To: design team
Subject: kick-off, robotic welding cell

Fabricators who MIG-weld small steel stands in batches have asked us for a complete robotic welding cell. We build the robot arm ourselves. Plan for 100 cells a year.

**The work.** A 50 mm tube, 266 mm tall, with four 14 mm rods that slope out to feet on a circle of about 610 mm. The torch must get between the rods from all sides, and no hose may catch on them.

**What it must do**
- One operator loads from one side while the arc burns. Work is set down no higher than 1.15 m above where he stands.
- Finished and fresh work change places within 4 s.
- The arm carries 12 kg, with its centre up to 120 mm ahead of the tool face and 80 mm off its axis.
- Reach to the wrist centre is at least 1.3 m; repeatability is 0.1 mm.
- The tool face follows ISO 9409-1-63-4-M6.
- Welding is at 350 A, 60 % duty, with 1.2 mm wire.
- The nozzle is freed of spatter without anyone going in.

**Where it stands**
- In a dusty welding hall whose floor may not be drilled.
- Footprint up to 5.3 x 4.0 m with the door shut, and up to 7.5 t in all.
- Supply is 400 V, with a mean draw of 1 kW without the arc, and air at 6 bar.
- Controller, welding source, gas bottle and wire drum stand outside and are not ours to design.

**Safety.** Distances to ISO 13855, and arc screening to ISO 25980. Nobody may be shut in with a live arm.

**Our shop.** We are a fabrication and machine shop. The mill takes work up to about 0.9 m long, and we cannot grind gear flanks.

# The design

**1. Loads that size the cell**

The payload's lever about the wrist's bending axis is hypot(75 + 120, 80) = 211 mm, with the tool face 75 mm out. That gives 12 x 9.81 x 0.211 = 25 N m at J4 and J5. At J6 it is 12 x 9.81 x 0.08 = 9.4 N m. At the shoulder the arm's own mass counts for more than the payload, so everything beyond J2 must be light.

**2. Changing the work: a turntable**

- With one fixed table the arm waits while the operator loads.
- With two fixed tables on opposite sides of the arm the operator would have to walk round.
- A turntable with two stations, 1,080 mm apart, keeps him in one place. A steel screen between them, 2,040 mm wide, hides the arc.

The table turns 180° at 60°/s. I take 300 kg at a mean radius of 0.6 m, about 110 kg m². At 490 N m it reaches speed in about 0.25 s, so a change takes about 3.3 s. The plates lie at 965 mm and the rods' feet at 1,039 mm.

**3. Standing on a floor that may not be drilled**

A precast slab, 4,770 x 3,620 x 130 mm, carries everything. The longest anchor holes go 82 mm deep, which leaves 48 mm below them.

Arm and table share a floor frame of 80 x 160 x 5 tube, so their distance stays fixed. At 2.4 m the frame is too long for the mill. Pedestal and table housing are therefore separate weldments, faced on the mill and levelled on slotted shims. The table's centre plate is also faced alone, and the welded beams are screwed to it.

The pedestal is a 300 x 300 x 8 column. At its lower window, 1,500 N m gives about 2.5 MPa; stiffness governs.

**4. Arm layout**

Six axes put the torch at any angle. The upper arm is 640 mm, the forearm 700 mm with a 195 mm offset, and the shoulder stands 75 mm ahead of the waist. Reach is 75 + 640 + hypot(700, 195) = 1,442 mm. The inner station's centre lies 1,029 mm from the waist.

A torch cable outside the forearm would swing into the rods. It runs inside instead, through a 50 mm passage in J4 and a hollow wrist. This rules out wrist motors at the elbow with nested shafts, which would fill that passage. The J5 and J6 motors sit in the forearm beside the cable, and the wrist head is held from one side only.

**5. Drives**

| Axis | Ratio | Motor | Needed | Rated |
|---|---|---|---|---|
| J1 | 110 | 2 kW | acceleration only | 490 N m |
| J2 | 121 | 2 kW | about 625 | 600 |
| J3 | 108 | 1 kW | about 205 | 245 |
| J4 | 59 | 0.2 kW | about 29 | 27 |
| J5 | 68 | 0.2 kW | about 28 | 30 |
| J6 | 48 | 0.2 kW | 9.4 | 20 |

J2 and J3 are taken at full stretch with estimated masses: upper arm 14 kg, elbow 24, feeder 10, forearm 11, wrist 3. J2 needs (60 x 0.64 + 14 x 0.32) x 9.81 = 421 N m on top of J3's 205. J4's figure includes forearm and wrist, whose centre lies some 55 mm to one side of its axis. J5's and J6's are for the payload alone; J5's is 12 x 9.81 x 0.195 = 23, plus 9.4 x 22/38 = 5.4 that J6's gears pass back to it.

- J1 to J3 and the table use cycloidal reducers with their own main bearings. The waist's is hollow, so the leads rise through its middle.
- J4 to J6 use hypoid sets, which turn the drive through a right angle beside the passage. Shims set their mesh.
- J4, J5 and the tool flange run in crossed roller bearings, which take tilting loads in one row.
- Every axis motor has a brake and an absolute encoder.
- As a plain box with 7 mm walls, the upper arm sees about 14 MPa at J2's peak of 1,500 N m.

**6. Leads that twist**

- At J1, 170° over at least 500 mm of free lead is 340°/m, within robot cable rated for 360°/m. J4's 190° over at least 560 mm comes to the same.
- Clamps hold both ends of J1's loop. J4's loop runs from a plug distributor to a clamp, which keeps twist off the wrist motors' plugs.
- The weld lead is 70 mm²: 350 x √0.6 = 271 A, or 3.9 A/mm².
- The return runs through the fixtures, a copper ring and a carbon brush, which keeps it out of the table's bearing.
- The torch cable has 70 mm of slack in the forearm. J5 at 140° uses 68 of it.

**7. Guarding**

Fourteen posts carry 2,000 mm of fence in smoked welding-screen polycarbonate. Three 500 N locks hold the door until arm and table stand still. An escape release is inside; reset and a padlockable lock-out are outside.

The light guard's beams stand only about 310 mm from the table's sweep, too near to work alone. Two floor scanners look 150 mm above the slab. ISO 13855 asks 1,600 x 0.3 + 1,140 + 100 = 1,720 mm, so their outer field covers 1,750 mm. The inner field stops everything if someone enters the robot's bay.

With open passages under the screen, the inner field would have to start 1,720 mm before it. The table's edge is only 935 mm out, so the operator's feet would stop the weld. Fixed steel panels therefore close the passages, from the wing posts to the table's housing. The largest gap left, over the housing, is 149 mm high, too low for a body. The panels stand edge-on to the scanners, so these still see both bays. The inner field begins behind them. The outer one reaches up to them and, if entered with the table part-way round, stops the arm too.

The panels end 865 mm above the slab, 40 mm below the table's beams. Skirts welded under the screen reach down to 15 mm above them and keep the arc's light in. Beside the screen 55 mm stay free for turning. The flattest ray through there starts at a rod's foot, 761 mm behind the screen and 221 mm off its middle. It meets the smoked side fence after (1,440 - 1,020) x 761 / (1,020 - 221) = 400 mm, well before the operator.

**8. Holding the work and cleaning the torch**

Each rod lies in two vees and against an end stop, under a toggle clamp. A cleaner with reamer, sprayer and wire cutter stands 1,000 mm from the waist axis, so the arm can visit it while the table turns.

**Making, at 100 a year**
- Arm castings: sand-cast A356-T6, since dies do not pay at this volume. They have draft and 2.5 mm of milling stock. The base is ductile iron; it does not move, so its weight does no harm.
- Frames: sawn tube and laser-cut S235, welded. Seats that are milled carry 3 mm for it.
- Spur gears: 16MnCr5, hobbed and case-hardened, ground only in the bore.
- Shafts, liners and flanges: turned.
- Motor covers at J3 and J4: printed ASA. Flat covers on the arm: laser-cut aluminium.
- Bought: slab, motors, reducers, hypoid and bevel sets, bearings, seals, wire drive, torch, clamps, cleaner units and safety devices.

**Assembly**
1. Set the frame on shims on the slab, then drill through its feet and anchor it.
2. Level and screw down housing and pedestal.
3. Build the table drive upside down on its hub and lower it in. Add beams, screen and fixtures.
4. Build the waist under the turret the same way and lower it into the base.
5. Fit shoulder drive and upper arm, then the elbow, built on the bench.
6. Fit the wrist to the forearm, set the forearm on J4's bearing from the front and screw it on from behind.
7. Add feeder, torch, cleaner, fence, safeguards and the panels under the screen.

For service, the table motor is behind a hatch and the wrist's plugs are behind a hand-hole cover. Gauge holes at each arm joint set its zero.

**Check against the brief**

The model that follows doesn't yet have the stronger J2 and J4 drives asked for here, and it can't be released without them.
- Loading during welding, from one side: provided; to be tested. The scanners' inner field, which stops the arm, begins behind the panels under the screen, so a foot under the table doesn't stop the weld.
- Loading height: met, 1,039 mm above the slab at the rods' feet and about 1,125 mm at the highest vee.
- Change within 4 s: about 3.3 s calculated; to be tested.
- 12 kg: missed by a little with the payload's centre at its limit. In their worst poses J2 needs about 625 N m against 600 rated, and J4 about 29 against 27. J5's 28 against 30 leaves out the wrist head's weight, so it must be worked out in full. With the 2 kg torch J2 needs about 470 N m. J4 needs a drive rated for at least 32 N m and J2 a reducer and motor for 690, a tenth more than these sums, whose masses are estimates. J2's must be worked out anew with J4's added weight, and both may need larger seats in the castings.
- Reach: met, 1,442 mm.
- Repeatability 0.1 mm: to be tested.
- Tool face: screw circle and pin met; the standard's centring recess is missed, because the cable passage takes its place. Question to the buyer: may pin and screws alone place his tools, or must we add an adapter plate with the recess?
- 350 A at 60 %, 1.2 mm wire: leads sized for it; heating and wire feed to be tested.
- Torch access between the rods: to be tested.
- Nozzle cleaning without entry: provided; to be tested.
- Footprint: met, 4,770 x 3,620 mm. The scanner field needs about 0.8 m more clear floor in front, 5.6 m in all. Question to the buyer: may that strip lie outside his 5.3 m?
- Mass: met, about 6.8 t estimated.
- No drilling of the hall floor: met.
- Dusty hall: J1 and J4 to J6 have shaft seals, and the base's motor and encoder sockets are IP67; to be tested.
- 400 V, 1 kW mean draw, 6 bar air: to be tested.
- ISO 13855: to be tested. The outer field, 1,750 mm against 1,720, is long enough if everything stops within 0.3 s. Braking the table at 490 N m takes about 0.25 s of that; if scanner, stop board and amplifier need more than the rest, the field must grow. Fixed panels close the passages under the screen. The installer must set both fields as in section 7 and measure the stopping times.
- ISO 25980: sheet of that grade is specified for the fence. Narrow gaps stay open under and beside the table's screen and round its housing, so stray arc light there is to be tested. If it is too strong, strips of welding curtain must cover them, and bend aside as the table turns.
- Nobody shut in: locks, escape release and lock-out provided; to be tested. The floor frame's rails, 205 mm high, hide the floor between them and close behind the pedestal from the scanners, so whoever presses reset must first look there.
- Shop limits: met. Parts that are too long stay unmilled, and no flank is ground.

Other weak spots:
- The arm can reach table and fence, so it depends on the controller's safe zones.
- The torch cable keeps only 2 mm of slack at J5's end of travel, so a longer cable or less travel must be worked out. J4 and J6 together can twist it by 460° over its 875 mm. That is 526°/m, above the other leads' 360: it needs a cable rated for that, or a joint limit on both axes in the controller, and its life needs a test.
- J6's motor turns at about 5,800 rpm at 720°/s, and at about 7,900 if J5 turns at 450°/s the adverse way. The controller must keep the pair within the motor's top speed.
- J4's unground spur gears run at 14 m/s at top speed, so their noise needs a test.

design.py (build123d, millimetres) builds the pieces and their assembly, and ends with product, the parts list, where each made piece names the folder of its shop programs. Its other words: bodies: what moves as one, the first standing still; joins: how the copies of a body hold; joints: a tree, each at 0 in the pose drawn; stops: copies that meet at the end of a range; loops: pins that close a linkage; couples: gears, screws, belts and cables; cables: drawn only; order: each copy with the way it comes from, and how far; show: about six seconds of the product at work; yearly: how many are made in a year; spec: the ratings, loads, sizes and flows of such a product; drives: what moves each axis; tools: tool points with their payload. Part 1 of 7:

FILE: design.py
"""Robotic welding cell: a six-axis hollow-wrist arm on a pedestal, a two-station turntable, a torch cleaner and a fence, on one slab."""

import math
from bisect import bisect
from collections import defaultdict, namedtuple
from functools import cache
from itertools import accumulate

from build123d import *


# ======================================================================== standards

UP, DOWN, FRONT, BACK, LEFT, RIGHT = (0, 0, 1), (0, 0, -1), (1, 0, 0), (-1, 0, 0), (0, 1, 0), (0, -1, 0)
ORIGIN = (0, 0, 0)
ABOVE = (Align.CENTER, Align.CENTER, Align.MIN)
PITCH = {3: 0.5, 4: 0.7, 5: 0.8, 6: 1, 8: 1.25, 10: 1.5, 12: 1.75, 16: 2}
TAP_DRILL = {3: 2.5, 4: 3.3, 5: 4.2, 6: 5, 8: 6.8, 10: 8.5, 12: 10.2, 16: 14}
CLEARANCE = {3: 3.4, 4: 4.5, 5: 5.5, 6: 6.6, 8: 9, 10: 11, 12: 13.5, 16: 17.5}
COUNTERBORE = {3: 6.5, 4: 8, 5: 10, 6: 11, 8: 15, 10: 18, 12: 20, 16: 26}
CAP_HEAD = {3: (5.5, 2.5), 4: (7, 3), 5: (8.5, 4), 6: (10, 5), 8: (13, 6), 10: (16, 8), 12: (18, 10), 16: (24, 14)}  # ISO 4762: head, key
KEYS = {10: (3, 1.2, 1.4), 19: (6, 2.5, 2.8), 22: (6, 2.5, 2.8)}  # DIN 6885 by shaft: width, key and keyway above the shaft
KEY_LENGTH, KEY_GRIP = 8, 0.02  # the seat in the shaft is P9
O_RING, O_RING_RECESS = 1.5, (4, 1.15)  # the cord; its recess is so much wider than the pilot, and so deep
LIP, SEAL_GRIP = 0.2, 0.1  # what a shaft seal presses into its shaft and its seat
CLAMP_GAP = 0.2  # what a bearing's outer ring stands proud, for its cover to clamp it
COVER_PILOT = 2  # how far such a cover reaches over the ring, which centres it
PLUG, PLUG_PITCH, PLUG_THREAD = 8, 1, 14  # grease ports, for taper plugs DIN 906 M8 x 1
ZERO_PIN = (4, 7)  # a hole on each side of a joint; a gauge with two pins goes in when the axis stands at zero
WASHER = 1.6  # ISO 7089 M8, hardened
THICK_WASHER, WIDE_WASHER = (8.4, 23, 4), (13, 37, 3)  # DIN 6340 M8 and ISO 7093 M12, over holes that are far larger than their screws
RIVET_NUTS = {5: (7, 13), 6: (9, 15), 8: (11, 17), 12: (16, 25)}  # hole and length
HEXAGON = (18, 7.5, 10.8)  # M12: across the flats, and the height of a head ISO 4017 and of a nut ISO 4032
ANCHOR_STEP, ANCHOR_ROOM = 2, 10  # a concrete screw's hole in the slab is so much smaller than its thread, the one in the foot so much larger; the first goes so far past its tip
DRILL_POINT = 140
LEAD = 0.5  # lead-in chamfer of seats and spigots
EDGE_BREAK = 0.3  # on cut edges that a hand meets; drawn only on brushed sheet
SLIP = 0.04  # what a spigot is smaller than its seat
STOCK = 2.5  # machining stock on castings
FACING = 3  # what is milled off a seat after welding
DRAFT = math.tan(math.radians(1.5))

Bolts = namedtuple("Bolts", "points way m length grip")  # points on the joint face; way: toward the heads
Hole = namedtuple("Hole", "at way depth")  # way: out of the piece


def along(at, way, distance):
    return tuple(a + w * distance for a, w in zip(at, way))


def against(way):
    return tuple(-w for w in way)


def frame(at, way, x=None):
    """A plane at that point with its z along way."""
    return Plane(origin=at, z_dir=way, x_dir=x or (LEFT if abs(way[0]) > 0.9 else FRONT))


def polar(radius, degrees):
    return radius * math.cos(math.radians(degrees)), radius * math.sin(math.radians(degrees))


def around(at, way, circle, angles):
    """Points on a pitch circle: at the given angles, or (count, first angle) evenly spaced."""
    if isinstance(angles, tuple):
        angles = [angles[1] + 360 * k / angles[0] for k in range(angles[0])]
    return [tuple(frame(at, way).from_local_coords(polar(circle / 2, a))) for a in angles]


def corners(x, y, z, centre=(0, 0)):
    return [(centre[0] + i * x, centre[1] + j * y, z) for i, j in ((1, 1), (-1, 1), (-1, -1), (1, -1))]


def moved(bolts, place):
    """A screw pattern of a unit, seen from the piece that carries the unit."""
    plane = Plane(place)
    way = plane.from_local_coords(bolts.way) - plane.origin
    return bolts._replace(points=[tuple(plane.from_local_coords(p)) for p in bolts.points], way=tuple(round(w, 9) for w in way))


# ======================================================================== sizes: bought drive units

Motor = namedtuple("Motor", "flange plate pilot circle m shaft collar end stator brake encoder rotor draw")
LARGE = Motor(130, 12, 110, 145, 8, 22, 8, 37.5, 100, 35, 30, 70, 6)  # 2 kW: J1, J2 and the table
MEDIUM = Motor(80, 8, 70, 90, 6, 19, 8, 35, 85, 30, 20, 46, 6)  # 1 kW: J3
SMALL = Motor(60, 7, 50, 70, 5, 10, 8, 22.5, 62, 25, 18, 32, 4)  # 0.2 kW: J4, J5 and J6
MOTOR_PILOT = 3

Reducer = namedtuple("Reducer", "flange pilot output circle m out_circle out_count motor motor_at ratio")
J2_REDUCER = Reducer(183, 156, 140, 170, 6, 110, 18, LARGE, 35, 121)  # cycloidal, 600 N m
J3_REDUCER = Reducer(133, 110, 94, 122, 5, 68, 12, MEDIUM, 40, 107.66)  # cycloidal, 245 N m
REDUCER_PILOT, REDUCER_FLANGE, REDUCER_OUT = 19, 22, 47  # lengths from the case's seat

Roller = namedtuple("Roller", "bore outside width")
J4_BEARING, J5_BEARING, J6_BEARING = Roller(55, 120, 15), Roller(35, 95, 15), Roller(70, 86, 8)  # crossed rollers
BALL_7000, BALL_6800, NEEDLES, NEEDLE_SEAT = Roller(10, 26, 8), Roller(10, 19, 5), Roller(14, 20, 12), 56
WEAR_SLEEVE, SPLINES = Roller(76, 78, 25), (10, 1.5, 8.4)  # count, width and root of the splines
J1_SEAL, J4_SEAL, J4_TUBE_SEAL, J5_SEAL, J6_SEAL = Roller(60, 72, 7), Roller(78, 92, 8), Roller(55, 68, 7), Roller(56, 70, 7), Roller(75, 85, 6)
LINER_SEAL = Roller(45, 52, 4)  # between the wrist's liner and the flange

Gear = namedtuple("Gear", "module teeth width bore hub hub_length")
CENTRE_GEAR, WAIST_PINION = Gear(1.5, 108, 16, 68, 0, 0), Gear(1.5, 32, 18, 22, 34, 12)
J4_PINION, J4_GEAR = Gear(1, 64, 11, 10, 18, 4), Gear(1, 76, 10, 10, 18, 12)
WRIST_PINION, WRIST_GEAR = Gear(1, 22, 11, 10, 18, 4), Gear(1, 30, 10, 10, 18, 6)
BACKLASH, BEVEL_BACKLASH = 0.06, 0.015  # off each tooth of a spur gear, and of the lapped bevel pair, which no reduction follows
BEVEL_MODULE, BEVEL_PINION, BEVEL_RING, BEVEL_FACE = 2, 22, 38, 6
WAIST_RATIO, J4_HYPOID, J5_HYPOID, J6_HYPOID = 32.54, 50, 50, 15
HYPOID_HEAD, HYPOID_GAP, SHIM = 14, 0.3, 0.5
HYPOID_SHANK, HYPOID_TOOTH, HYPOID_CLEAR = 12, 2.5, 1.3  # a pinion behind its head; how high the teeth stand on a ring's face, and what their tips keep off the other set
WAVE_SPRING, WAVE_STRIP, WAVES, WAVE_PRESS = Roller(14.4, 18.6, 1.5), 0.25, 3, 0.15  # as fitted; it is 3 high when free, and is drawn so far into each seat
RING_OFFSET = HYPOID_HEAD / 2 + HYPOID_GAP  # from a pinion's axis to the roots of its ring's teeth
PINION_SEAT = 2 * BALL_7000.width + SHIM
KEEPER, KEEPER_SCREWS, KEEPER_GAP = (58, 32, 5), 42, 0.5  # the bearings stand so far proud, and their keeper clamps them whichever shim is chosen
END_WASHER = 2


def centres(a, b):
    return a.module * (a.teeth + b.teeth) / 2


def motor_bolts(motor, length):
    return Bolts(around(ORIGIN, UP, motor.circle, (4, 45)), DOWN, motor.m, length, motor.plate)


def case_bolts(unit):
    return Bolts(around(ORIGIN, UP, unit.circle, (16, 11.25)), UP, unit.m, 35, REDUCER_FLANGE)


def keeper_bolts(at, way, turn):
    return Bolts(around(at, way, KEEPER_SCREWS, (2, turn)), way, 4, 16, KEEPER[2] + KEEPER_GAP)


def output_bolts(unit):
    return Bolts(around((0, 0, REDUCER_OUT), UP, unit.out_circle, (unit.out_count, 0)), UP, 8, 35, HUB_PLATE + WASHER)


# ======================================================================== sizes: the arm (x ahead, y to its left, z up)

J2_AHEAD, J2_HIGH, UPPER_ARM, J4_OFFSET, FOREARM, FLANGE_OUT = 75, 450, 640, 195, 700, 75
PASSAGE = 50  # for the torch cable, through J4 and the wrist
STOP_PIN, STOP_BUFFER = (18, 36), (24, 4)  # the pin's diameter and height; the diameter of its collar and buffer, and the collar's height
WELD_LEAD, MOTOR_LEAD, ENCODER_LEAD = 16, 12, 6
Lead = namedtuple("Lead", "d u v")
HARNESS = (Lead(WELD_LEAD, 0, 8), Lead(14, -8, -7), Lead(10, 7, -7), Lead(6, -13, 9), Lead(6, 13, 5))  # weld current, motor trunk, encoder trunk, gas and air, round their middle
CLAMP_BLOCK, CLAMP_MIDDLE, CLAMP_FLOOR = (42, 24, 46), 26, 4
J2_LEADS, J2_CLAMP_WIDE = (Lead(MOTOR_LEAD, 0, -6), Lead(ENCODER_LEAD, 0, 8)), 20
GUIDE, GUIDE_END = (40, 5, 5), -236  # width, sheet and bend of the brackets that lead the harness across the upper arm's plane where the arm never comes


def in_bundle(lead, at, way, top, spread=1):
    """A lead's place where the harness passes that point along way, with its top side toward top."""
    return tuple(Plane(at, Vector(top).cross(Vector(way)), way).from_local_coords((lead.u * spread, lead.v * spread)))


def stop_pins(points, way):
    return Bolts(points, way, 16, 18, 0)


# base and waist drive, from the mounting face on the J1 axis
BASE_X, BASE_SIZE, BASE_TOP, BASE_WALL, BASE_CORNER = -40, (356, 284), 178, 11, 30
FOOT_SIZE, FOOT_HIGH = (386, 380), 24
FOOT_BOLTS = Bolts(corners(165, 165, 0, (BASE_X, 0)), UP, 16, 40, 20)
FIXTURE_HOLES = corners(110, 168, 0, (BASE_X, 0))  # they hold the casting on the mill
FOOT_DOWELS = [(BASE_X + 60, -166, 0), (BASE_X - 60, 166, 0)]
DECK_BOLTS = Bolts(corners(150, 114, BASE_TOP, (BASE_X, 0)), UP, 12, 35, 14)
DECK_DOWELS = [(BASE_X + 131, -127, BASE_TOP), (BASE_X - 131, 127, BASE_TOP)]
DECK_SIZE, DECK_RIM, DECK_RING, DECK_FLOOR, DECK_TOP = (348, 277), 200, 272, 192, 240
SOCKET_FACE = (BASE_X - 172, 0, 100)
SOCKET_PLATE, SOCKET_WINDOW, SOCKET_SHEET = (224, 120), (190, 92), 3
SOCKET_BOLTS = Bolts([(SOCKET_FACE[0], y, SOCKET_FACE[2] + z) for y in (-104, 104) for z in (-40, 40)], BACK, 5, 10, SOCKET_SHEET)
MOTOR_SOCKET, ENCODER_SOCKET, WELD_TERMINAL, GAS_INLET, AIR_INLET = SOCKETS = [(SOCKET_FACE[0], y, SOCKET_FACE[2] + z) for y, z in ((-68, 18), (-74, -27), (72, -23), (78, 32), (50, 32))]
SOCKET_THREADS, TERMINAL_HOOD = (40, 25, 32, 16, 16), (60, 62, 96)
GLAND_PITCH, GLAND_PLAY, GLAND_NUT = 1.5, 0.5, 4  # EN 60423 threads
BOARD_AT, BOARD_SIZE, BOARD_HOLES, BOARD_POST = (SOCKET_FACE[0] - SOCKET_SHEET, -4, SOCKET_FACE[2]), (80, 60), (35, 25), 10
BOARD_PLUGS = [(26, 8), (-26, 8)]  # from the battery, to the encoders
BATTERY_FACE, BATTERY_WINDOW = (-100, 137, 116), (70, 40)
BATTERY_BOLTS = Bolts([along(BATTERY_FACE, FRONT, x) for x in (-42, 42)], LEFT, 4, 10, 4)
WAIST_PILOT, WAIST_FLANGE, WAIST_OUTPUT, WAIST_SLEEVE = 176, 222, 150, 96  # the hollow cycloidal reducer
WAIST_UNDER, WAIST_OUT, GEAR_TOP, WAIST_GROOVE = 217, 285, 214, 138
WAIST_MOTOR = frame((-centres(CENTRE_GEAR, WAIST_PINION), 0, BASE_TOP), UP, RIGHT).location
WAIST_MOTOR_BOLTS = moved(motor_bolts(LARGE, 25), WAIST_MOTOR)
WAIST_CASE_BOLTS = Bolts(around((0, 0, DECK_TOP), UP, 200, (8, 22.5)), DOWN, 8, 40, 25 + WASHER)
WAIST_OUT_BOLTS = Bolts(around((0, 0, WAIST_OUT), UP, 124, (9, 0)), DOWN, 8, 75, 60)
CENTRE_BOLTS = Bolts(around((0, 0, GEAR_TOP), UP, 84, (6, 0)), DOWN, 5, 20, 10.5)
TUBE_BORE, TUBE_TOP, TUBE_GRIP = 54, 292, 0.09
WAIST_LINER, LINER_ENDS, LINER_COLLAR, LINER_GRIP = (49, TUBE_BORE - 1, 56), (BASE_TOP - 4, 316), (60, 3), 0.1  # bore, outside and seat; it turns with the turret, free in the tube
LINER_UNDER = WAIST_OUT + J1_SEAL.width + 1
DECK_CLAMP, DECK_CLAMP_FOOT, DECK_CLAMP_PITCH = (20, 32), (60, 8), 42  # they hang under the deck behind the sockets, one on each side of the motor
WELD_CLAMP_AT, MOTOR_CLAMP_AT = (-146, 83), (-90, -83)
WELD_CLAMP = (Lead(WELD_LEAD, -5, 75), Lead(6, 5, 143), Lead(6, -11, 140))  # each lead's place across the clamp, and its height in the base
MOTOR_CLAMP = (Lead(14, -4, 140), Lead(10, -3, 82), Lead(MOTOR_LEAD, 7, 122), Lead(ENCODER_LEAD, 10, 76))
DECK_CLAMP_BOLTS = Bolts([(x + s * DECK_CLAMP_PITCH / 2, y, BASE_TOP) for x, y in (WELD_CLAMP_AT, MOTOR_CLAMP_AT) for s in (-1, 1)], DOWN, 6, 20, DECK_CLAMP_FOOT[1])
STOP_CIRCLE = 250
DECK_STOPS = stop_pins(around((0, 0, DECK_TOP), UP, STOP_CIRCLE, [0, 102, -102]), UP)
WAIST_VENT = 52  # the grease rises through the reducer to this radius
DECK_PORT, DECK_ZERO = Hole((8, -137.5, 209), RIGHT, 53), Hole((0, 137, 228), LEFT, ZERO_PIN[1])

# turret
TURRET_UNDER, TURRET_FLOOR, TURRET_DISC = 282, 314, 212
J2_SEAT, TURRET_RIM = -50, 60
ACROSS = Plane(origin=ORIGIN, x_dir=LEFT, z_dir=UP)  # rows along y: y, -front, -rear, bottom, top, fullness, widest height
TURRET_ROWS = [(J2_SEAT - STOCK, -199, 58, 293, 572, (2.4, 7), 440), (0, -206, 65, 286, 582, (2.4, 7), 440), (TURRET_RIM + STOCK, -203, 62, 289, 579, (2.4, 7), 440)]
TURRET_ROOM = [(-32, -192, 51, 317, 566, (2.4, 5), 440), (TURRET_RIM, -196, 55, 313, 571, (2.4, 5), 440), (TURRET_RIM + 30, -194, 53, 315, 569, (2.4, 5), 440)]
TURRET_COVER_ROWS = [(TURRET_RIM, -203, 62, 289, 579, (2.4, 7), 440), (95, -197, 60, 291, 572, (2.5, 7), 440), (125, -181, 57, 296, 554, (2.8, 6), 440),
                     (141, -165, 54, 302, 537, (3.2, 6), 440), (158, -149, 51, 309, 522, (3.6, 5), 440)]
TURRET_COVER_BOLTS = Bolts([(x, TURRET_RIM, z) for x, z in ((154, 537), (-13, 537), (184, 352), (-42, 330))], LEFT, 5, 25, 12)  # in open grooves
TURRET_COVER_ROOM = [(TURRET_RIM - STOCK, -198, 57, 294, 574, (2.4, 7), 440), (95, -191, 55, 296, 566, (2.5, 7), 440), (125, -174, 52, 301, 547, (2.8, 6), 440),
                     (141, -156, 48, 308, 528, (3.2, 6), 440), (153.5, -138, 46, 314, 514, (3.6, 5), 440)]
FEED_RIB, FEED_RIB_AT, FEED_RIB_HIGH = (48, 66), (J2_AHEAD + 10, 335), 18  # through it the floor feeds the ring of the shoulder's seat as the casting freezes
TURRET_STOP = stop_pins(around((0, 0, TURRET_UNDER), UP, STOP_CIRCLE, [180]), DOWN)
TURRET_PORT = Hole((-10, -TURRET_DISC / 2, 294), RIGHT, TURRET_DISC / 2 - WAIST_VENT + 1)
HARNESS_HOLE, HARNESS_BORE, J2_WALL = (22, J2_SEAT, 340), 54, 18
HARNESS_GLAND, GLAND_BOLTS = (57, 16), Bolts(around(HARNESS_HOLE, RIGHT, 72, (2, 0)), RIGHT, 5, 16, 6)
GLAND_GRIP, GLAND_WAY = (28, J2_SEAT - 10, 340), (5, -10, -1)  # it holds the leads aslant, toward the shoulder's guide and clear of the upper arm
J2_CLAMP = Bolts([(-4, J2_SEAT + J2_REDUCER.motor_at, 420)], LEFT, 6, 12, CLAMP_FLOOR)  # beside the motor
SHOULDER_GUIDE, SHOULDER_FOOT = frame((120, J2_SEAT, 296), RIGHT).rotated((0, -25, 0)), 68  # its corner, and its foot along x
SHOULDER_GUIDE_BOLTS = Bolts([tuple(SHOULDER_GUIDE.from_local_coords(p)) for p in ((28, 6), (56, -2))], RIGHT, 6, 16, GUIDE[1])
TURRET_ZEROS = [Hole((0, TURRET_DISC / 2, 293), LEFT, ZERO_PIN[1]), Hole((-60, -41, J2_HIGH), BACK, ZERO_PIN[1])]
RING_BOLT = Bolts([(-104, 0, 460)], BACK, 10, 17, 0)  # its ring swivels into the pull, and takes the sling that steadies the arm under the hoist
HOIST_RING, HOIST_CUP, HOIST_SLEEVE = (42, 11, 36), (34, 22), (14, 14, 20)  # the ring's middle diameter, thickness and height; its cup; the bolt's sleeve and head
J2_CASE = frame((J2_AHEAD, J2_SEAT, J2_HIGH), RIGHT).location
J2_MOTOR = J2_CASE * Pos(0, 0, -J2_REDUCER.motor_at) * Rot(0, 0, 180)
J2_STOP_CIRCLE, J2_STOP_ANGLE = 250, 99
J2_STOPS = stop_pins(around((J2_AHEAD, J2_SEAT, J2_HIGH), RIGHT, J2_STOP_CIRCLE, [J2_STOP_ANGLE - 156, J2_STOP_ANGLE + 116]), RIGHT)
J2_PORTS = [Hole((J2_AHEAD, J2_SEAT + J2_REDUCER.motor_at, J2_HIGH + z), LEFT, J2_REDUCER.motor_at - REDUCER_PILOT) for z in (-72, 72)]

# upper arm, from the J2 axis
ARM_SEAT, HUB_PLATE, ARM_OUTSIDE, ARM_MIDDLE, ARM_WALL = J2_SEAT - REDUCER_OUT, 20, -201, -150, 7
UPRIGHT = Plane(origin=ORIGIN, x_dir=UP, z_dir=LEFT)  # rows along z: z, rear, front, outer face, inner face
ARM_ROWS = [(z, x0, x1, -197, -104, (5, 3.2), ARM_MIDDLE) for z, x0, x1 in (
    (-105, -105, 105), (15, -107, 104), (75, -121, 74), (150, -133, 26), (250, -141, -4), (380, -144, -12), (480, -136, 4), (560, -112, 48), (628, -83, 79), (720, -80, 80))]
ARM_ENDS = dict(start=(105, "z"), end=(80, "z"))
ARM_HUBS = [(0, J2_REDUCER, 132), (UPPER_ARM, J3_REDUCER, 88)]  # height, reducer, well for its screws
ARM_WINDOWS, ARM_WINDOW = [(-68, 190), (-80, 350)], 54
J3_STOP_CIRCLE, J3_STOP_ANGLE = 184, -100
ARM_STOPS = stop_pins(around((0, ARM_SEAT - 3, 0), RIGHT, J2_STOP_CIRCLE, [J2_STOP_ANGLE]) + around((0, ARM_SEAT - 3, UPPER_ARM), RIGHT, J3_STOP_CIRCLE, [J3_STOP_ANGLE]), LEFT)
ARM_ZEROS = [Hole((-unit.output / 2 - 12, ARM_SEAT - 2, z), BACK, ZERO_PIN[1]) for z, unit, _ in ARM_HUBS]
ARM_CLAMPS = Bolts([(-76, ARM_OUTSIDE, z) for z in (240, 450)], RIGHT, 6, 16, CLAMP_FLOOR)
ARM_DRAINS = [(x, ARM_OUTSIDE + 3, z) for x, z in ARM_WINDOWS]  # they also hold the casting on the mill
ARM_PLUGS = Bolts([(-96, -112, z) for z in (240, 290)], LEFT, 8, 12, 0)
CAP_SHEET = 3

# elbow casing, from the J3 axis
J3_SEAT, J3_NEAR, LUG = ARM_SEAT + REDUCER_OUT, 2, 152
J3_CASE = frame((0, J3_SEAT, 0), RIGHT).location
J3_MOTOR = J3_CASE * Pos(0, 0, -J3_REDUCER.motor_at) * Rot(0, 0, 180)
J4_REAR, J4_FRONT, J4_SIDE, J4_ROOT = 112, 237, 112, 262
J4_AXIS = Plane(origin=(0, 0, J4_OFFSET), x_dir=FRONT, z_dir=LEFT)  # rows along x: x, -top, -bottom, far side, near side
ELBOW_ROWS = [(J4_REAR - STOCK - 1, -106, 76, -88, 88, 2.4, 0), (150, -116, 70, -92, 92, 2.4, 0), (195, -101, 69, -84, 86, 2.2, 0), (J4_FRONT + STOCK + 1, -70, 69, -70, 70, 2, 0)]
ELBOW_ROOM = [(126, -96, 61, -81, 81, 2.4, 0), (150, -100, 61, -83, 83, 2.4, 0), (180, -95, 60, -79, 80, 2.3, 0), (207, -82, 60, -72, 73, 2.1, 0)]
# The arm, 150 kg, is lifted by two upright swivel rings M8 of 300 kg each, screwed crosswise into the pad on top of the elbow.
# With the upper arm leant back 20 degrees and the forearm level they stand over its centre of gravity; afterwards the pad is free for the user's equipment.
PAD_CENTRE, PAD_SIDE, PAD_PITCH, PAD_RIB = (148, 0, J4_OFFSET + 113), 70, 50, (20, 26)
ELBOW_PAD = Bolts(corners(PAD_PITCH / 2, PAD_PITCH / 2, PAD_CENTRE[2], PAD_CENTRE), UP, 8, 14, 0)
CHEEK_ROWS = [(-1, -232, -116, 126, 284, 4.6, 172), (70, -230, -119, 129, 250, 4.6, 172), (J4_SIDE + STOCK, -228, -121, 131, 211, 4.6, 172)]
CHEEK_ROOM = [(25, -206, -128, 138, 272, 4, 200), (70, -206, -130, 140, 240, 4.5, 186), (J4_SIDE - 13, -204, -132, 142, 211, 5, 175)]
NECK = [(-20, 70), (96, 104), (122, 128), (122, 150), (222, 150), (222, 126), (150, 62), (58, -46)]
NECK_POCKET, NECK_SEAT = [(92, 68), (98, 88), (128, 112), (184, 114), (140, 76), (110, 44)], J3_SEAT + 4
J3_STOPS = stop_pins(around((0, NECK_SEAT, 0), RIGHT, J3_STOP_CIRCLE, [J3_STOP_ANGLE + 110, J3_STOP_ANGLE - 215]), RIGHT)
ELBOW_GUIDE, ELBOW_FOOT = frame((237, NECK_SEAT, 68), RIGHT, BACK), 114
ELBOW_GUIDE_BOLTS = Bolts([(x, NECK_SEAT, z) for x, z in ((134, 56), (158, 80))], RIGHT, 6, 16, GUIDE[1])
J3_PORTS = [Hole((0, J3_SEAT + J3_REDUCER.motor_at, z), LEFT, J3_REDUCER.motor_at - REDUCER_PILOT) for z in (-47, 47)]
J4_PORT, J4_COVER_PORT = Hole((150, -92, J4_OFFSET), RIGHT, 12), Hole((184, 131, 38), DOWN, 24)
ELBOW_ZERO, J4_ZERO = Hole((-LUG / 2 + 1, -40, 0), BACK, ZERO_PIN[1]), Hole((249, 0, J4_OFFSET - 69), DOWN, ZERO_PIN[1])
J4_RING, J4_FACE, J4_DROP = 110, 191, 32  # the hypoid ring's size and tooth face, and the pinion's offset
J4_SHAFT = (J4_FACE - RING_OFFSET, J4_SIDE, J4_OFFSET - J4_DROP)
J4_MOTOR_AT = along(J4_SHAFT, DOWN, centres(J4_PINION, J4_GEAR))
J4_MOTOR = frame(J4_MOTOR_AT, LEFT, BACK).location
PLATE = 10  # motor plates
J4_PLATE_OUTLINE = [(120, 214), (226, 214), (244, 180), (224, 40), (120, 36), (96, 72), (96, 186)]
J4_PLATE_BOLTS = Bolts([(x, J4_SIDE, z) for x, z in ((140, 194), (140, 148), (210, 194), (212, 148))], LEFT, 5, 16, 4.5)
J4_DOWELS, J4_KEEPER_TURN = [(x, J4_SIDE, 172) for x in (129, 221)], -45
J4_KEEPER_BOLTS = keeper_bolts(J4_SHAFT, LEFT, J4_KEEPER_TURN)
J4_COVER_BOLTS = Bolts([(x, J4_SIDE + PLATE, z) for x, z in ((146, 204), (218, 204), (235, 172), (229, 124), (214, 50), (150, 50), (134, 124))], LEFT, 4, 25, 16)
J4_COVER_ROOM = [(166, 207), (140, 181), (140, 146), (147, 76), (166, 56), (201, 56), (220, 76), (222, 132), (227, 150), (227, 181), (201, 207)]
J4_COVER_POCKET = [(104, 78), (126, 58), (126, 196), (104, 180)]
J4_COVER_HIGH = 30
SHROUD_OUTLINE, SHROUD_END = [(146, 76), (146, 53), (222, 53), (236, 122), (233, 122), (219.5, 56), (149, 56), (149, 76)], 8
SHROUD_BOLTS = Bolts([(136, J4_SIDE, 66), (223, J4_SIDE, 111)], RIGHT, 4, 16, 8)
J4_RING_BOLTS = Bolts(around((J4_FRONT - J4_BEARING.width, 0, J4_OFFSET), FRONT, 105, (8, 22.5)), FRONT, 5, 40, 30)
J4_REAR_COVER, J4_TUBE_END, J4_TUBE_PILOT, FEEDER_BRACKET = 8, 100, 76, 8
J4_REAR_BOLTS = Bolts(around((J4_REAR, 0, J4_OFFSET), FRONT, 130, [0, 45, 135, 180, 225, 315]), BACK, 6, 25, J4_REAR_COVER + FEEDER_BRACKET)
J3_COVER_OUTLINE, J3_COVER_DEEP = [(-92, -34), (-76, -54), (48, -54), (82, -6), (82, 30), (62, 52), (-80, 52), (-92, 40)], 130
J3_COVER_BOLTS = Bolts([(x, J3_NEAR, z) for x in (-28, 28) for z in (-62, 62)], LEFT, 4, 16, 7)
J3_LEADS, LEAD_HOLE = (-63, 106, 50.3), 24
COVER_WALL = 3

# forearm, from the J3 axis along J4
BEAM_NEAR, BEAM_FAR, BEAM_HALF, FOREARM_END, FOREARM_WALL = -36, -128, 60, 562, 6
FOREARM_ROWS = [(J4_ROOT + 1, -65, 65, -65, 65, 2, 0), (276, -74, 66, -65, 65, 2.2, 0), (292, -95, 66, -64, 64, 3, 0), (308, -116, 65, -64, 64, 4, 0), (330, -127, 64, -63, 63, 4.6, 0),
                (400, BEAM_FAR, 62, -62, 62, 4.8, 0), (465, BEAM_FAR, 56, -61, 61, 5.2, 0), (520, BEAM_FAR, 24, -60, 60, 6.5, 0), (FOREARM_END + STOCK, BEAM_FAR, -14, -BEAM_HALF, BEAM_HALF, 9, 0)]
SCOOP_AT, SCOOP_RADIUS = 440, 72
FEED_PAD = 9  # the root's disc is cast so much thicker, to feed the hub, and milled back
CABLE_WINDOW = (82, 7)  # diameter and offset; wide enough for the slack of the torch cable
WINDOW_LIP = ((460, -15, 0), 52, 30)  # this round cut blunts the window's rim where it would run out to a feather edge
FOREARM_BOLTS = Bolts(around((J4_FRONT, 0, 0), FRONT, 65, (8, 0)), BACK, 5, 50, 38)
FOREARM_PLUG, BEAM_HOLES = Bolts([(270, 62, 0)], LEFT, 6, 8, 0), Bolts([(540, BEAM_NEAR - 1, z) for z in (-28, 28)], LEFT, 5, 8, 0)
MOUTH = [(-120, -46), (-101.5, -46), (-93.5, -49.5), (-61.5, -49.5), (-55.5, -46), (-43, -46), (-43, 46), (-120, 46)]
MOUTH_AS_CAST = (-111, -52, -41, 43)  # its sides are thick enough to feed the flange's lower half, and are milled back
FOREARM_SPIGOT, FOREARM_ZERO = J4_FRONT - 7, Hole((269, 0, -65), DOWN, ZERO_PIN[1])
HAND_HOLE_AT, HAND_HOLE, FOREARM_COVER = (416, BEAM_FAR, 0), (144, 72), (176, 96, 3)  # for the plugs of the wrist's motors
FOREARM_COVER_BOLTS = Bolts([along(along(HAND_HOLE_AT, FRONT, x), UP, z) for x in (-78, 0, 78) for z in (-42, 42)], RIGHT, 4, 10, FOREARM_COVER[2])
WRIST_LEADS = [Lead(5, 7 * (k - 1.5), 0) for k in range(4)]  # side by side: encoder and power of J5, power and encoder of J6
WRIST_CLAMP, WRIST_CLAMP_AT, WRIST_CLAMP_PITCH = (16, 14, 50), (404, BEAM_FAR, 8), 40  # it grips them on the inside of the cover
WRIST_CLAMP_BOLTS = FOREARM_COVER_BOLTS._replace(points=[along(WRIST_CLAMP_AT, UP, s * WRIST_CLAMP_PITCH / 2) for s in (-1, 1)])

# wrist, from the wrist centre
WRIST_REAR = FOREARM_END - FOREARM + PLATE
WRIST_BOLTS = Bolts([(WRIST_REAR - PLATE, y, z) for y in (BEAM_NEAR - 15, BEAM_FAR + 13) for z in (-51.5, 51.5)], FRONT, 5, 50, 38)
SCREW_POCKET, SCREW_POCKET_Z = (60, 26, 22), 56.5  # the screws' heads bear well ahead of the gear room's floor
WRIST_DOWELS = [(WRIST_REAR, -66, 53), (WRIST_REAR, -105, -53)]
WRIST_NEAR, WRIST_FAR, J5_SEAT, WRIST_CAVITY = -52.5, -116, -62, 100
SIDEWAYS = Plane(origin=ORIGIN, x_dir=FRONT, z_dir=LEFT)
WRIST_ROWS = [(WRIST_REAR - STOCK, -60, 60, BEAM_FAR, BEAM_NEAR, 9, -83), (-108, -60, 60, BEAM_FAR + 1, BEAM_NEAR - 1, 9, -83), (-84, -59, 59, -121, -50, 8, -83),
              (-60, -58, 58, -118, -51, 8, -83), (-15, -61, 61, -118, -51, 9, -83), (62, -62, 62, -118, -51, 9, -83)]
HYPOID_Y, HYPOID_Z, GEAR_FLOOR = -100, 21, -108.5
HYPOID_STEP = HYPOID_SHANK / 2 + HYPOID_CLEAR - (RING_OFFSET - HYPOID_TOOTH)  # J6's set lies so much further out, where its shank passes over the tips of J5's teeth
J5_TEETH, J6_TEETH = (37, 48), (24, 33)  # the inner and outer radius of each ring's teeth
WRIST_SPAN, WRIST_DIP = centres(WRIST_PINION, WRIST_GEAR), 16  # centre distance and slope of the spur pairs
J5_SHAFT, J6_SHAFT = (HYPOID_Y, HYPOID_Z), (HYPOID_Y - HYPOID_STEP, -HYPOID_Z)
GEAR_ROOM = (J6_SHAFT[0] - 19, -61, 45)  # its far and near side and half its height
J5_MOTOR_AT, DRIVE_SHAFT_AT = (tuple(a + b for a, b in zip(p, polar(WRIST_SPAN, -WRIST_DIP))) for p in (J5_SHAFT, J6_SHAFT))
J6_MOTOR_AT = (DRIVE_SHAFT_AT[0], DRIVE_SHAFT_AT[1] + WRIST_SPAN)
CASE_LENGTH, CASE_HEAD, CASE_ROOM, CASE_KEEL, CASE_SPINE = 137, 27, (36, 61, 21), (30, 3), -17  # the case of J6's first gears and its drive shaft
CASE_SIZE, CASE_MIDDLE = (SMALL.flange, 76), (DRIVE_SHAFT_AT[0], -10)
REAR_PLATE_AT = WRIST_REAR - PLATE - CASE_LENGTH
J5_MOTOR = frame((WRIST_REAR - PLATE, *J5_MOTOR_AT), FRONT, RIGHT).location
J6_MOTOR = frame((REAR_PLATE_AT - PLATE, *J6_MOTOR_AT), FRONT, UP).location
CASE_BOLTS = Bolts([(WRIST_REAR - PLATE, CASE_MIDDLE[0] + y, z) for y, z in ((23, -24), (23, -38), (-23, -38))], FRONT, 5, 16, 4.5)
CASE_DOWELS, REAR_DOWELS = [(WRIST_REAR - PLATE, CASE_MIDDLE[0] + y, -40) for y in (11, -11)], [(REAR_PLATE_AT, CASE_MIDDLE[0] + y, -38) for y in (24, -24)]
FLOATING_SEAT, FLOATING_ROOM = BALL_6800.width + 1, 1.5  # the drive shaft's front bearing slides in the motor plate, ahead of a relief in the case
J6_MOTOR_BOLTS = Bolts(around((REAR_PLATE_AT, *J6_MOTOR_AT), FRONT, SMALL.circle, (4, 45)), BACK, SMALL.m, 25, SMALL.plate + PLATE)
WRIST_KEEPER_TURN = -55
WRIST_KEEPER_BOLTS = [keeper_bolts((GEAR_FLOOR, *at), BACK, WRIST_KEEPER_TURN) for at in (J5_SHAFT, J6_SHAFT)]
CASE_PORT, WRIST_PORT = Hole((REAR_PLATE_AT + 11, CASE_MIDDLE[0] - CASE_SIZE[0] / 2, -14), RIGHT, 13), Hole((-118, -76, -59.5), DOWN, 17)
COVER_PORT, HEAD_PORT = Hole((0, WRIST_FAR - 6, 0), RIGHT, 10), Hole((30, 0, -51.5), DOWN, 13)
WRIST_ZERO, HEAD_ZEROS, FLANGE_ZERO = Hole((0, -68, -60), DOWN, ZERO_PIN[1]), [Hole((0, -36, -44), DOWN, ZERO_PIN[1]), Hole((43, 0, -51.5), DOWN, ZERO_PIN[1])], Hole((70.5, 0, -40), DOWN, ZERO_PIN[1])
J5_OUTER_BOLTS = Bolts(around((0, J5_SEAT, 0), RIGHT, 83, (8, 22.5)), RIGHT, 4, 20, 11)
J5_INNER_BOLTS = Bolts(around((0, J5_SEAT, 0), RIGHT, 45, (8, 0)), RIGHT, 4, 25, 19)
WRIST_COVER_BOLTS = Bolts(around((0, WRIST_FAR, 0), RIGHT, 110, (8, 0)), RIGHT, 3, 10, 3)
HEAD_SIDE, HEAD_FRONT, HEAD_FLOOR, HEAD_BARREL, HUB_FLANGE, BEVEL_ROOM = -43, 56, 15.5, 103, 88, 50
LINER_BORE, LINER_REAR, LINER_SEAT = 41, HEAD_FLOOR - 6, FLANGE_OUT - 7
J4_BUSH, WRIST_BUSH = (PASSAGE, 46, 180), (LINER_BORE, 37, 60)  # seat, bore and length; the torch cable slides on them
HEAD_BOLTS = Bolts(around((0, HEAD_SIDE, 0), RIGHT, 72, [55, 105, 155, -155, -105, -55]), RIGHT, 4, 12, 3.6)
RETAINER_BOLTS = Bolts(around((HEAD_FRONT - COVER_PILOT, 0, 0), FRONT, 94, (8, 22.5)), FRONT, 3, 20, 10)
RETAINER_FRONT = HEAD_FRONT - COVER_PILOT + RETAINER_BOLTS.grip
BEVEL_BOLTS = Bolts(around((HEAD_FRONT - 5, 0, 0), FRONT, 57, (8, 0)), BACK, 3, 20, 14)
TOOL_BOLTS = Bolts(around((FLANGE_OUT, 0, 0), FRONT, 63, (4, 45)), FRONT, 6, 25, 16)  # ISO 9409-1-63-4-M6, with the passage in place of its recess
(TOOL_PIN, MOUNT_PIN), TOOL_FLANGE, INSULATOR = around((FLANGE_OUT, 0, 0), FRONT, 63, [90, 270]), 80, 8
SCREW_BUSH = (8, 12.5, 1.5)  # neck, collar and its height
NECK_START, NECK_BEND, NECK_ANGLE, NECK_D, NOZZLE = 316, 110, 40, 22, (30, 105)

# wire feeder, from the J3 axis
FEEDER_FRONT, FEEDER_REAR, FEEDER_Y, FEEDER_WIDE, FEEDER_UNDER, FEEDER_TOP = 10, -365, 6, 208, 131, 330
FEEDER_SHEET, FEEDER_BAND, FEEDER_LID, FEEDER_END, FEEDER_SEAM = 2, 48, 34, 8, 0.5
FEEDER_BOLTS = Bolts(corners(70, 50, FEEDER_UNDER + FEEDER_SHEET, (-110, 0)), DOWN, 6, 20, FEEDER_SHEET + FEEDER_BRACKET)
FEEDER_SIDE_SCREWS, FEEDER_GLANDS = (158, 200, 252, 312), [(FEEDER_Y + y, 305) for y in (-30, 22, 74)]
FEEDER_GAS, FEEDER_AIR, FEEDER_WATER, FEEDER_SOCKET = FEEDER_PORTS = [(FEEDER_Y + y, z) for y, z in ((-78, 305), (-50, 250), (10, 255), (66, 250))]
FEEDER_INLET, FEEDER_INLET_THREAD, BRACKET_NOTCH = (-66, 164), 32, (18, 80, 62)  # for the weld current; from, to and depth of the harness's way past the bracket
FEED_ROLL = (-110, 0, J4_OFFSET)

# ======================================================================== sizes: the cell (from the slab's top, x = 0 on the rear fence)

SLAB_X, SLAB_WIDE, SLAB_THICK = (-4420, 350), 3620, 130
PEDESTAL_X, TABLE_X, MOUNT_HIGH = -866, -2475, 840
RAIL_X, RAIL_Y, RAIL, RAIL_UNDER = (-2855, -455), 325, (80, 160, 5), 45
RAIL_TOP = RAIL_UNDER + RAIL[1]
CROSS_X, FEET_X = (-495, -1215), (-525, -1220, -2110, -2790)
FRAME_FOOT, FRAME_FOOT_SHEET = (112, 225, 100), 6
FOOT_SHIM = 2  # thinner or thicker ones level the frame
# The floor frame and the table's frame are too large for the mill and stay as welded. Pedestal, housing and centre plate are faced by themselves and screwed on.
SLOTTED_SHIM = (50, 13, 2)  # side, slot and thickness; one under each screw of pedestal and housing, chosen until their seats lie level
PAD, PEDESTAL_BASE, PEDESTAL_TOP = (780, 70, 20), (780, 730, 22), (392, 386, 22)
COLUMN, GUSSET = (300, 300, 8), (270, 330, 12)
COLUMN_WINDOWS, STRAP, STRAP_Z = [(150, 70, 60), (124, 44, 488)], (210, 25, 8), (380, 648)
COLUMN_PATTERN, COLUMN_GLAND, STRAP_HOLES, BASE_HOLES = (80, (270, 350), 9), (50, 350), (90, 9), (340, 210, 14)  # spare holes for the user's boxes and leads: places, then diameter; for the gland, diameter, then height
PAD_TOP = RAIL_TOP + PAD[2]
COLUMN_UNDER = PAD_TOP + SLOTTED_SHIM[2] + PEDESTAL_BASE[2]
PEDESTAL_BOLTS = Bolts([(x, y, PAD_TOP) for x in (-295, -195, 195, 295) for y in (-RAIL_Y - 8, RAIL_Y + 8)], UP, 12, 40, COLUMN_UNDER - PAD_TOP)
PEDESTAL_DOWELS = [(0, s * (RAIL_Y + 8), PAD_TOP) for s in (-1, 1)]
JACK, JACK_GAP = 90, 1  # the levelling screws carry their piece while its shims go in; then they are backed off so far, and locked
JACK_BOLTS = Bolts(corners(362, 276, COLUMN_UNDER), UP, 12, JACK, RAIL_TOP + JACK_GAP + JACK - COLUMN_UNDER)
COLUMN_HOLES, HOUSING_HOLES, CENTRE_HOLES = (110, 110), (80, 116), (200, 200)  # they hold the plates on the mill
TABLE_TOP, FIXTURE_PLATE, STATION_X, BEAM = 965, (790, 10), 540, (50, 50, 4)
BEAM_TOP = TABLE_TOP - FIXTURE_PLATE[1]
BEAM_Y, BEAM_END, BEAM_TIE = (-366, -122, 122, 366), 905, 175
CENTRE_PLATE, TABLE_HUB = (500, 22), (290, 20)
CENTRE_UNDER = BEAM_TOP - BEAM[1] - CENTRE_PLATE[1]
TABLE_DRIVE_Z = CENTRE_UNDER - TABLE_HUB[1] - WAIST_OUT
HOUSING_TOP, HOUSING_LENGTH, HOUSING_FOOT, HOUSING_HEAD, HOUSING_SHEET = (740, 580, 22), 730, 350, 280, 5
HOUSING_UNDER = RAIL_TOP + SLOTTED_SHIM[2]
HOUSING_HIGH = TABLE_DRIVE_Z + BASE_TOP - HOUSING_TOP[2] - HOUSING_UNDER
HOUSING_BAR, HOUSING_BAR_HOLE, HOUSING_BOLT_Y = (60, 600, 12), 20, 220  # inside each end wall; the key reaches their screws through plugged holes in the top
HOUSING_BAR_X = HOUSING_LENGTH / 2 - HOUSING_SHEET - HOUSING_BAR[0] / 2
HOUSING_BOLTS = Bolts(corners(HOUSING_BAR_X, HOUSING_BOLT_Y, RAIL_TOP, (TABLE_X, 0)), UP, 12, 40, SLOTTED_SHIM[2] + HOUSING_BAR[2] + WIDE_WASHER[2])
SEAT_BOLTS, SEAT_HOLE = Bolts([(x, y, CENTRE_PLATE[1]) for x in (-226, -100, 100, 226) for y in BEAM_Y[1:3]], DOWN, 8, 40, CENTRE_PLATE[1] + THICK_WASHER[2]), 12  # centre plate to inner beams
HUB_BOLTS = Bolts([(x, y, 0) for x in (-105, 105) for y in (-62, 62)] + [(x, 0, 0) for x in (-122, 122)], UP, 10, 35, CENTRE_PLATE[1])
HUB_DOWELS, HUB_PORT = [(s * 66, -s * 104, 0) for s in (1, -1)], Hole((-WAIST_VENT, 0, WAIST_OUT + TABLE_HUB[1]), UP, TABLE_HUB[1])
TABLE_STOP = stop_pins(around((0, 0, TURRET_UNDER), UP, STOP_CIRCLE, [90]), DOWN)
SLIP_RING = (400, 480, 4)
SLIP_RING_BOLTS = Bolts(around(ORIGIN, UP, 416, (4, 45)), DOWN, 5, 12, SLIP_RING[2])
BRUSH_AT, SWITCHES_AT, FLAG = (228, 0), [(0, 180), (0, -180)], Bolts([(0, 180, 0)], DOWN, 10, 12, 0)
PLATE_BOLTS = Bolts(corners(220, BEAM_Y[3], BEAM_TOP), UP, 8, 25, FIXTURE_PLATE[1])
SCREEN_WIDE, SCREEN_TOP, SCREEN_TUBE, SCREEN_SHEET = 2040, 1775, (50, 80, 3), 2
SCREEN_SKIRT, SKIRT_Y = (620, 75, 3), 705  # under the screen, outside the beams; it passes 15 above the passage panels
SLOT, BLADE, CHEEK = (50, 535, 8.4), 15, 10
SPIGOT_FLANGE, SPIGOT_PILOT = 64, (16, 8)  # the pilot centres the spigot in the plate, and the blades are set against its flange
VEE_DEEP, VEE_SEATS, VEE_RELIEF, END_STOP = 6.5, ((129, 182), (290, 323)), 12, (3, 313)  # each rod lies in two 90 degree vees, measured along it, and against a stop at its foot
Lug = namedtuple("Lug", "palm middle barrel end axis")
WELD_LUG, EARTH_LUG = Lug((36, 21), 7, (16.5, 28), 46, 8.5), Lug((26, 15), 5, (8, 16), 28, 4.2)  # for 70 and 10 mm2
LUG_PALM, LOCK_WASHER = 3, 0.8
WORK_POST, WORK_ROD, ROD_HEAD, ROD_FOOT = (50, 24, 290), 14, (0, 215), (305, 74)  # radius along the diagonal, height above the plate
BLADE_BOLTS = Bolts([(x, 0, 0) for x in (80, 340)], DOWN, 8, 25, FIXTURE_PLATE[1] + WASHER)
CHEEK_BOLTS = [(140, 50), (140, 110)]
CLAMP_BOLTS = Bolts([(x, 0, 24) for x in (378, 394)], UP, 6, 12, 5)
ARM_PIN, LINK_PIN, HANDLE_PIN, KNEE_PIN = (358, 0, 100), (326, 0, 60), (326, 0, 106), (324, 0, 130)  # shut, the toggle's knee lies 2 past the line of its other two pins
TOGGLE_PIN, TOGGLE_PLAY, TOGGLE_ARM, TOGGLE_SHEET, TOGGLE_STOP, TOGGLE_OPEN = 6, 0.1, 8, 3, 136, 40
PAD_AT, PAD_SIZE, PAD_PRESS = 284, (18, 6), 0.6
RETURN_BOLTS = Bolts([(x, 0, CENTRE_PLATE[1]) for x in (-222, 222)], UP, 8, 12, LUG_PALM)
EARTH_BOLT = Bolts([(130, 240, BASE_TOP)], UP, 8, 12, LOCK_WASHER + LUG_PALM)
HATCH, HATCH_OPENING, HATCH_SHEET = 340, 300, 3  # for the table's motor
HATCH_BOLTS = Bolts(corners(160, 160, HOUSING_SHEET, (0, HOUSING_HIGH / 2)), UP, 5, 8, HATCH_SHEET)

FENCE_X, FENCE_Y, FENCE_MID, FENCE_INNER, FENCE_HIGH = (-3660, -2480, -1830, -650, 0), 1440, 590, 1105, 2000
POST, POST_FOOT, POST_CAP, CLIP_Z = (60, 60, 3), (150, 8), 5, (200, 1010, 1820)
POST_BOLTS = Bolts(corners(56, 56, 0), UP, 10, 70, POST_FOOT[1])
PANEL_Z, PANEL_THICK, PANEL_GAP, CLIP, CLIP_GRIP = (80, 1990), 6, 10, (38, 22, 38), 0.04

CLIP_SCREWS, PANEL_HOLE = [(CLIP[0] - 14, z) for z in (-9, 9)], 10  # a clamp's two M5 screws pass through the panel, whose holes leave it room to expand
DOOR_OPEN, DOOR_WIDE, HINGE_OUT = 19, 1080, 14
DOOR_LOCK, ARMATURE = (38, 30, 90), 4
POST_BOX, POST_BOX_LUG = (44, 36), (4, 16)  # width and depth of the switch boxes on the latch post; their lugs' thickness, and from each screw to the box
STATION_BOLTS = Bolts([(0, -POST[0] / 2, z) for z in (1230, 1470)], RIGHT, 6, 16, POST_BOX_LUG[0])  # outside: emergency stop, reset and lock-out, with a view of the whole robot bay
ESCAPE_BOLTS = Bolts([(0, POST[0] / 2, z) for z in (1090, 1190)], LEFT, 6, 16, POST_BOX_LUG[0])  # inside: the escape release
HANDLE, HANDLE_Z = (120, 12, 50), 1130  # length, thickness and height of its bow
SCANNER, SCANNER_UNDER, SCAN_HIGH = (80, 80, 95), 75, 150  # one at the foot of each wing post, looking under the screen into both bays
SCANNER_BOLT = Bolts([(0, 0, CLIP_Z[0])], FRONT, 6, 16, 4)
# A panel closes each passage under the screen, edge-on to the scanner; its corners are measured from the wing post's inner face and from the slab.
PASSAGE_PANEL, PASSAGE_SHEET = [(5, 250), (145, 250), (145, 8), (695, 8), (695, 225), (765, 740), (765, 865), (5, 865)], 3
PASSAGE_FOOT, PASSAGE_FOOT_AT, PASSAGE_BAR, PASSAGE_RIB_AT = (550, 150), (420, 0), (50, 780, 5), 680  # one bar lies on the post, the other stiffens the panel beside the housing, where it hides nothing
PASSAGE_BOLT = Bolts([(0, 0, CLIP_Z[1])], FRONT, 6, 16, PASSAGE_BAR[2])
PASSAGE_ANCHORS = Bolts(corners(220, 50, 0, PASSAGE_FOOT_AT), UP, 10, 70, POST_FOOT[1])
GUARDS, GUARD, GUARD_HIGH, GUARD_BAR = [(-3855, 1440), (-3855, -1330)], (50, 50, 3), 905, (34, 125, 795)
GUARD_BOLTS = Bolts([(0, -GUARD[1] / 2, z) for z in (205, 715)], RIGHT, 5, 16, 5)
BUTTON_BOX, BUTTON_TILT, BUTTON_BOLTS = (80, 190, 70), 40, Bolts([(GUARD[0] / 2, 0, z) for z in (800, 835)], FRONT, 5, 16, 5)
CLEANER_AT, CLEANER_FOOT, CLEANER_COLUMN, CLEANER_HEAD = (-870, 1000), (230, 240, 10), (90, 90, 4), (100, 150, 4)
CLEANER_NECK, CLEANER_TOP, CLEANER_GUSSET, SHELF = 750, 1080, (90, 260, 8), (94, 190, 50, 385)
CLEANER_BOLTS = Bolts(corners(30, 100, 0), UP, 10, 70, CLEANER_FOOT[2])
CLEANER_JACKS = Bolts(corners(98, 55, CLEANER_FOOT[2]), UP, 12, JACK, JACK_GAP + JACK - CLEANER_FOOT[2])
UNIT_BOLTS = [Bolts([(side * CLEANER_HEAD[0] / 2, y, z) for y in (-58, 58) for z in (860, 1010)], (side, 0, 0), 6, 20, 6) for side in (-1, 1)]

# ======================================================================== features

FEATURES = []  # the cuts of the piece in hand, in order; the machining programs are written from them


def noted(kind, **sizes):
    FEATURES.append(dict(kind=kind, **sizes))


def round_solid(at, way, outline):
    """A solid of revolution from (radius, height along way) corners."""
    plane = frame(at, way)
    section_ = Face(Wire.make_polygon([plane.from_local_coords((r, 0, h)) for r, h in outline]))
    return Solid.revolve(section_, 360, Axis(at, way))


def rod(at, way, d, length, taper=0.0):
    return round_solid(at, way, [(0, 0), (d / 2, 0), (d / 2 - taper * length, length), (0, length)])


def turned(at, way, outline):
    noted("turned", at=at, way=way, outline=outline)
    add(round_solid(at, way, outline))


def drilled_outline(d, depth, pointed):
    return [(d / 2, -depth), (0, -depth - pointed * d / 2 / math.tan(math.radians(DRILL_POINT / 2)))]


def cut_all(points, way, outline):
    add([round_solid(p, way, outline) for p in points], mode=Mode.SUBTRACT)


def faced(at, way, d, above=6, inside=0):
    """A round flat, cut down to the point at."""
    noted("faced", at=at, way=way, d=d, above=above, inside=inside)
    cut_all([at], way, [(0, above), (d / 2, above), (d / 2, 0), (0, 0)])


def bored(at, way, d, depth, fit=False, inside=0, lead=True):
    """A round pocket; a fit has a lead-in. inside: the hole that is there before."""
    noted("bored", at=at, way=way, d=d, depth=depth, fit=fit, inside=inside, lead=lead)
    mouth = [(d / 2 + LEAD, 0), (d / 2, -LEAD)] if fit and lead else [(d / 2, 0)]
    cut_all([at], way, [(0, 0), *mouth, (d / 2, -depth), (0, -depth)])


def sealed_bore(at, way, d, depth, inside=0):
    """A pilot bore, with the recess for an O-ring at its mouth."""
    bored(at, way, d, depth, fit=True, inside=inside, lead=False)
    bored(at, way, d + O_RING_RECESS[0], O_RING_RECESS[1], inside=d)


def outline_face(plane, points, radius=0):
    flat = Face(Wire.make_polygon([(u, v, 0) for u, v in points]))
    flat = flat.fillet_2d(radius, flat.vertices()) if radius else flat
    return plane * flat


def box_points(width, height, centre=(0, 0)):
    return [p[:2] for p in corners(width / 2, height / 2, 0, centre)]


def pocketed(at, way, points, radius, depth, through=False):
    """A pocket with round corners; points lie in frame(at, way)."""
    noted("pocketed", at=at, way=way, points=points, radius=radius, depth=depth, through=through)
    extrude(outline_face(frame(at, way), points, radius), depth, dir=against(way), mode=Mode.SUBTRACT)


def broken(at, way):
    """The rim and the windows of the flat that lies level with this point have their edges broken."""
    noted("broken", at=at, way=way)


def grooved(start, end, way, depth):
    """A vee of 90 degrees, so deep in the face that looks along way."""
    noted("grooved", points=[start, end], way=way, depth=depth)
    run = Vector(*end) - Vector(*start)
    extrude(outline_face(Plane(start, way, run), [(-depth, 0), (1, depth + 1), (1, -depth - 1)]), run.length, dir=run.normalized(), mode=Mode.SUBTRACT)


def drilled(points, way, d, depth, blind=False, reamed=False):
    noted("drilled", points=points, way=way, d=d, depth=depth, blind=blind, reamed=reamed)
    cut_all(points, way, [(0, 0), (d / 2, 0), *drilled_outline(d, depth, blind)])


def reamed_seat(points, way, d, depth):
    """A deep seat: drilled smaller and deeper, then reamed."""
    drilled(points, way, d - 0.5, depth + 1, blind=True)
    noted("reamed", points=points, way=way, d=d, depth=depth)
    cut_all(points, way, [(0, 0), (d / 2, 0), *drilled_outline(d, depth, False)])


def spot_faced(points, way, d, above):
    noted("spot faced", points=points, way=way, d=d, above=above)
    cut_all(points, way, [(0, above), (d / 2, above), (d / 2, 0), (0, 0)])


def tapped(bolts, through=0):
    """The tapped holes of a screw pattern: blind, or through a wall of that thickness."""
    m, pitch = bolts.m, PITCH[bolts.m]
    thread = through or math.ceil(bolts.length - bolts.grip + 1.5 * pitch)
    depth = through or thread + math.ceil(2 * pitch)
    noted("tapped", points=bolts.points, way=bolts.way, m=m, pitch=pitch, d=TAP_DRILL[m], thread=thread, depth=depth, blind=not through)
    end = [(0, -thread)] if through else [(TAP_DRILL[m] / 2, -thread), *drilled_outline(TAP_DRILL[m], depth, True)]
    cut_all(bolts.points, bolts.way, [(0, 0), (m / 2, 0), (m / 2, -thread), *end])


def chamfered(bolts):
    """The mouths of tapped holes that stay open."""
    noted("chamfered", points=bolts.points, way=bolts.way, d=bolts.m)
    cut_all(bolts.points, bolts.way, [(0, 0), (bolts.m / 2 + LEAD, 0), (0, -bolts.m / 2 - LEAD)])


def grease_ports(*ports):
    """Tapped through a wall, or only at the mouth of a long drilling."""
    for at, way, depth in ports:
        d, long_ = PLUG - PLUG_PITCH, depth > 1.5 * PLUG_THREAD
        thread = PLUG_THREAD if long_ else depth
        noted("tapped", points=[at], way=way, m=PLUG, pitch=PLUG_PITCH, d=d, thread=thread, depth=depth, blind=long_)
        cut_all([at], way, [(0, 1), (PLUG / 2, 1), (PLUG / 2, -thread), *([(d / 2, -thread), *drilled_outline(d, depth, True)] if long_ else [(0, -thread)])])


def zero_holes(*holes):
    for at, way, depth in holes:
        noted("drilled", points=[along(at, way, 1)], way=way, d=ZERO_PIN[0], depth=depth, blind=True, reamed=True)
        add(rod(along(at, way, 1), against(way), ZERO_PIN[0], depth), mode=Mode.SUBTRACT)


def holding_holes(x, y, z, way, thickness):
    """They hold a large plate down on the mill."""
    drilled([along(p, way, FACING) for p in corners(x, y, z)], way, CLEARANCE[6], thickness + FACING)


def faced_plate(at, way, size, start=-1):
    """The seat of a welded plate, milled down to the point at: on each side of its middle in turn, from start outward."""
    edge = size[1] / 2 + 35
    for side in (1, -1):
        pocketed(along(along(at, way, FACING), LEFT, side * (start + edge) / 2), way, box_points(size[0] + 70, edge - start), 33, FACING)


def cleared(bolts, sink=0, start=0, end=None):
    """The clearance holes of a screw pattern, from start to end above its joint face, with a counterbore sink deep."""
    end = bolts.grip if end is None else end
    seats = [along(p, bolts.way, end) for p in bolts.points]
    if sink:
        spot_faced(seats, bolts.way, COUNTERBORE[bolts.m], sink)
    drilled(seats, bolts.way, CLEARANCE[bolts.m], end - start)


def nut_holes(bolts, wall):
    """The holes for a screw pattern's rivet nuts."""
    drilled(bolts.points, bolts.way, RIVET_NUTS[bolts.m][0], wall)


def from_behind(bolts, wall):
    """A pattern of through holes, entered from the other side of their wall."""
    return bolts._replace(points=[along(p, bolts.way, -wall) for p in bolts.points], way=against(bolts.way))


def threaded(bolts):
    """The threads of a bought unit, as plain holes."""
    depth = bolts.length - bolts.grip + 2 * PITCH[bolts.m]
    cut_all(bolts.points, bolts.way, [(0, 0), (bolts.m / 2, 0), (bolts.m / 2, -depth), (0, -depth)])
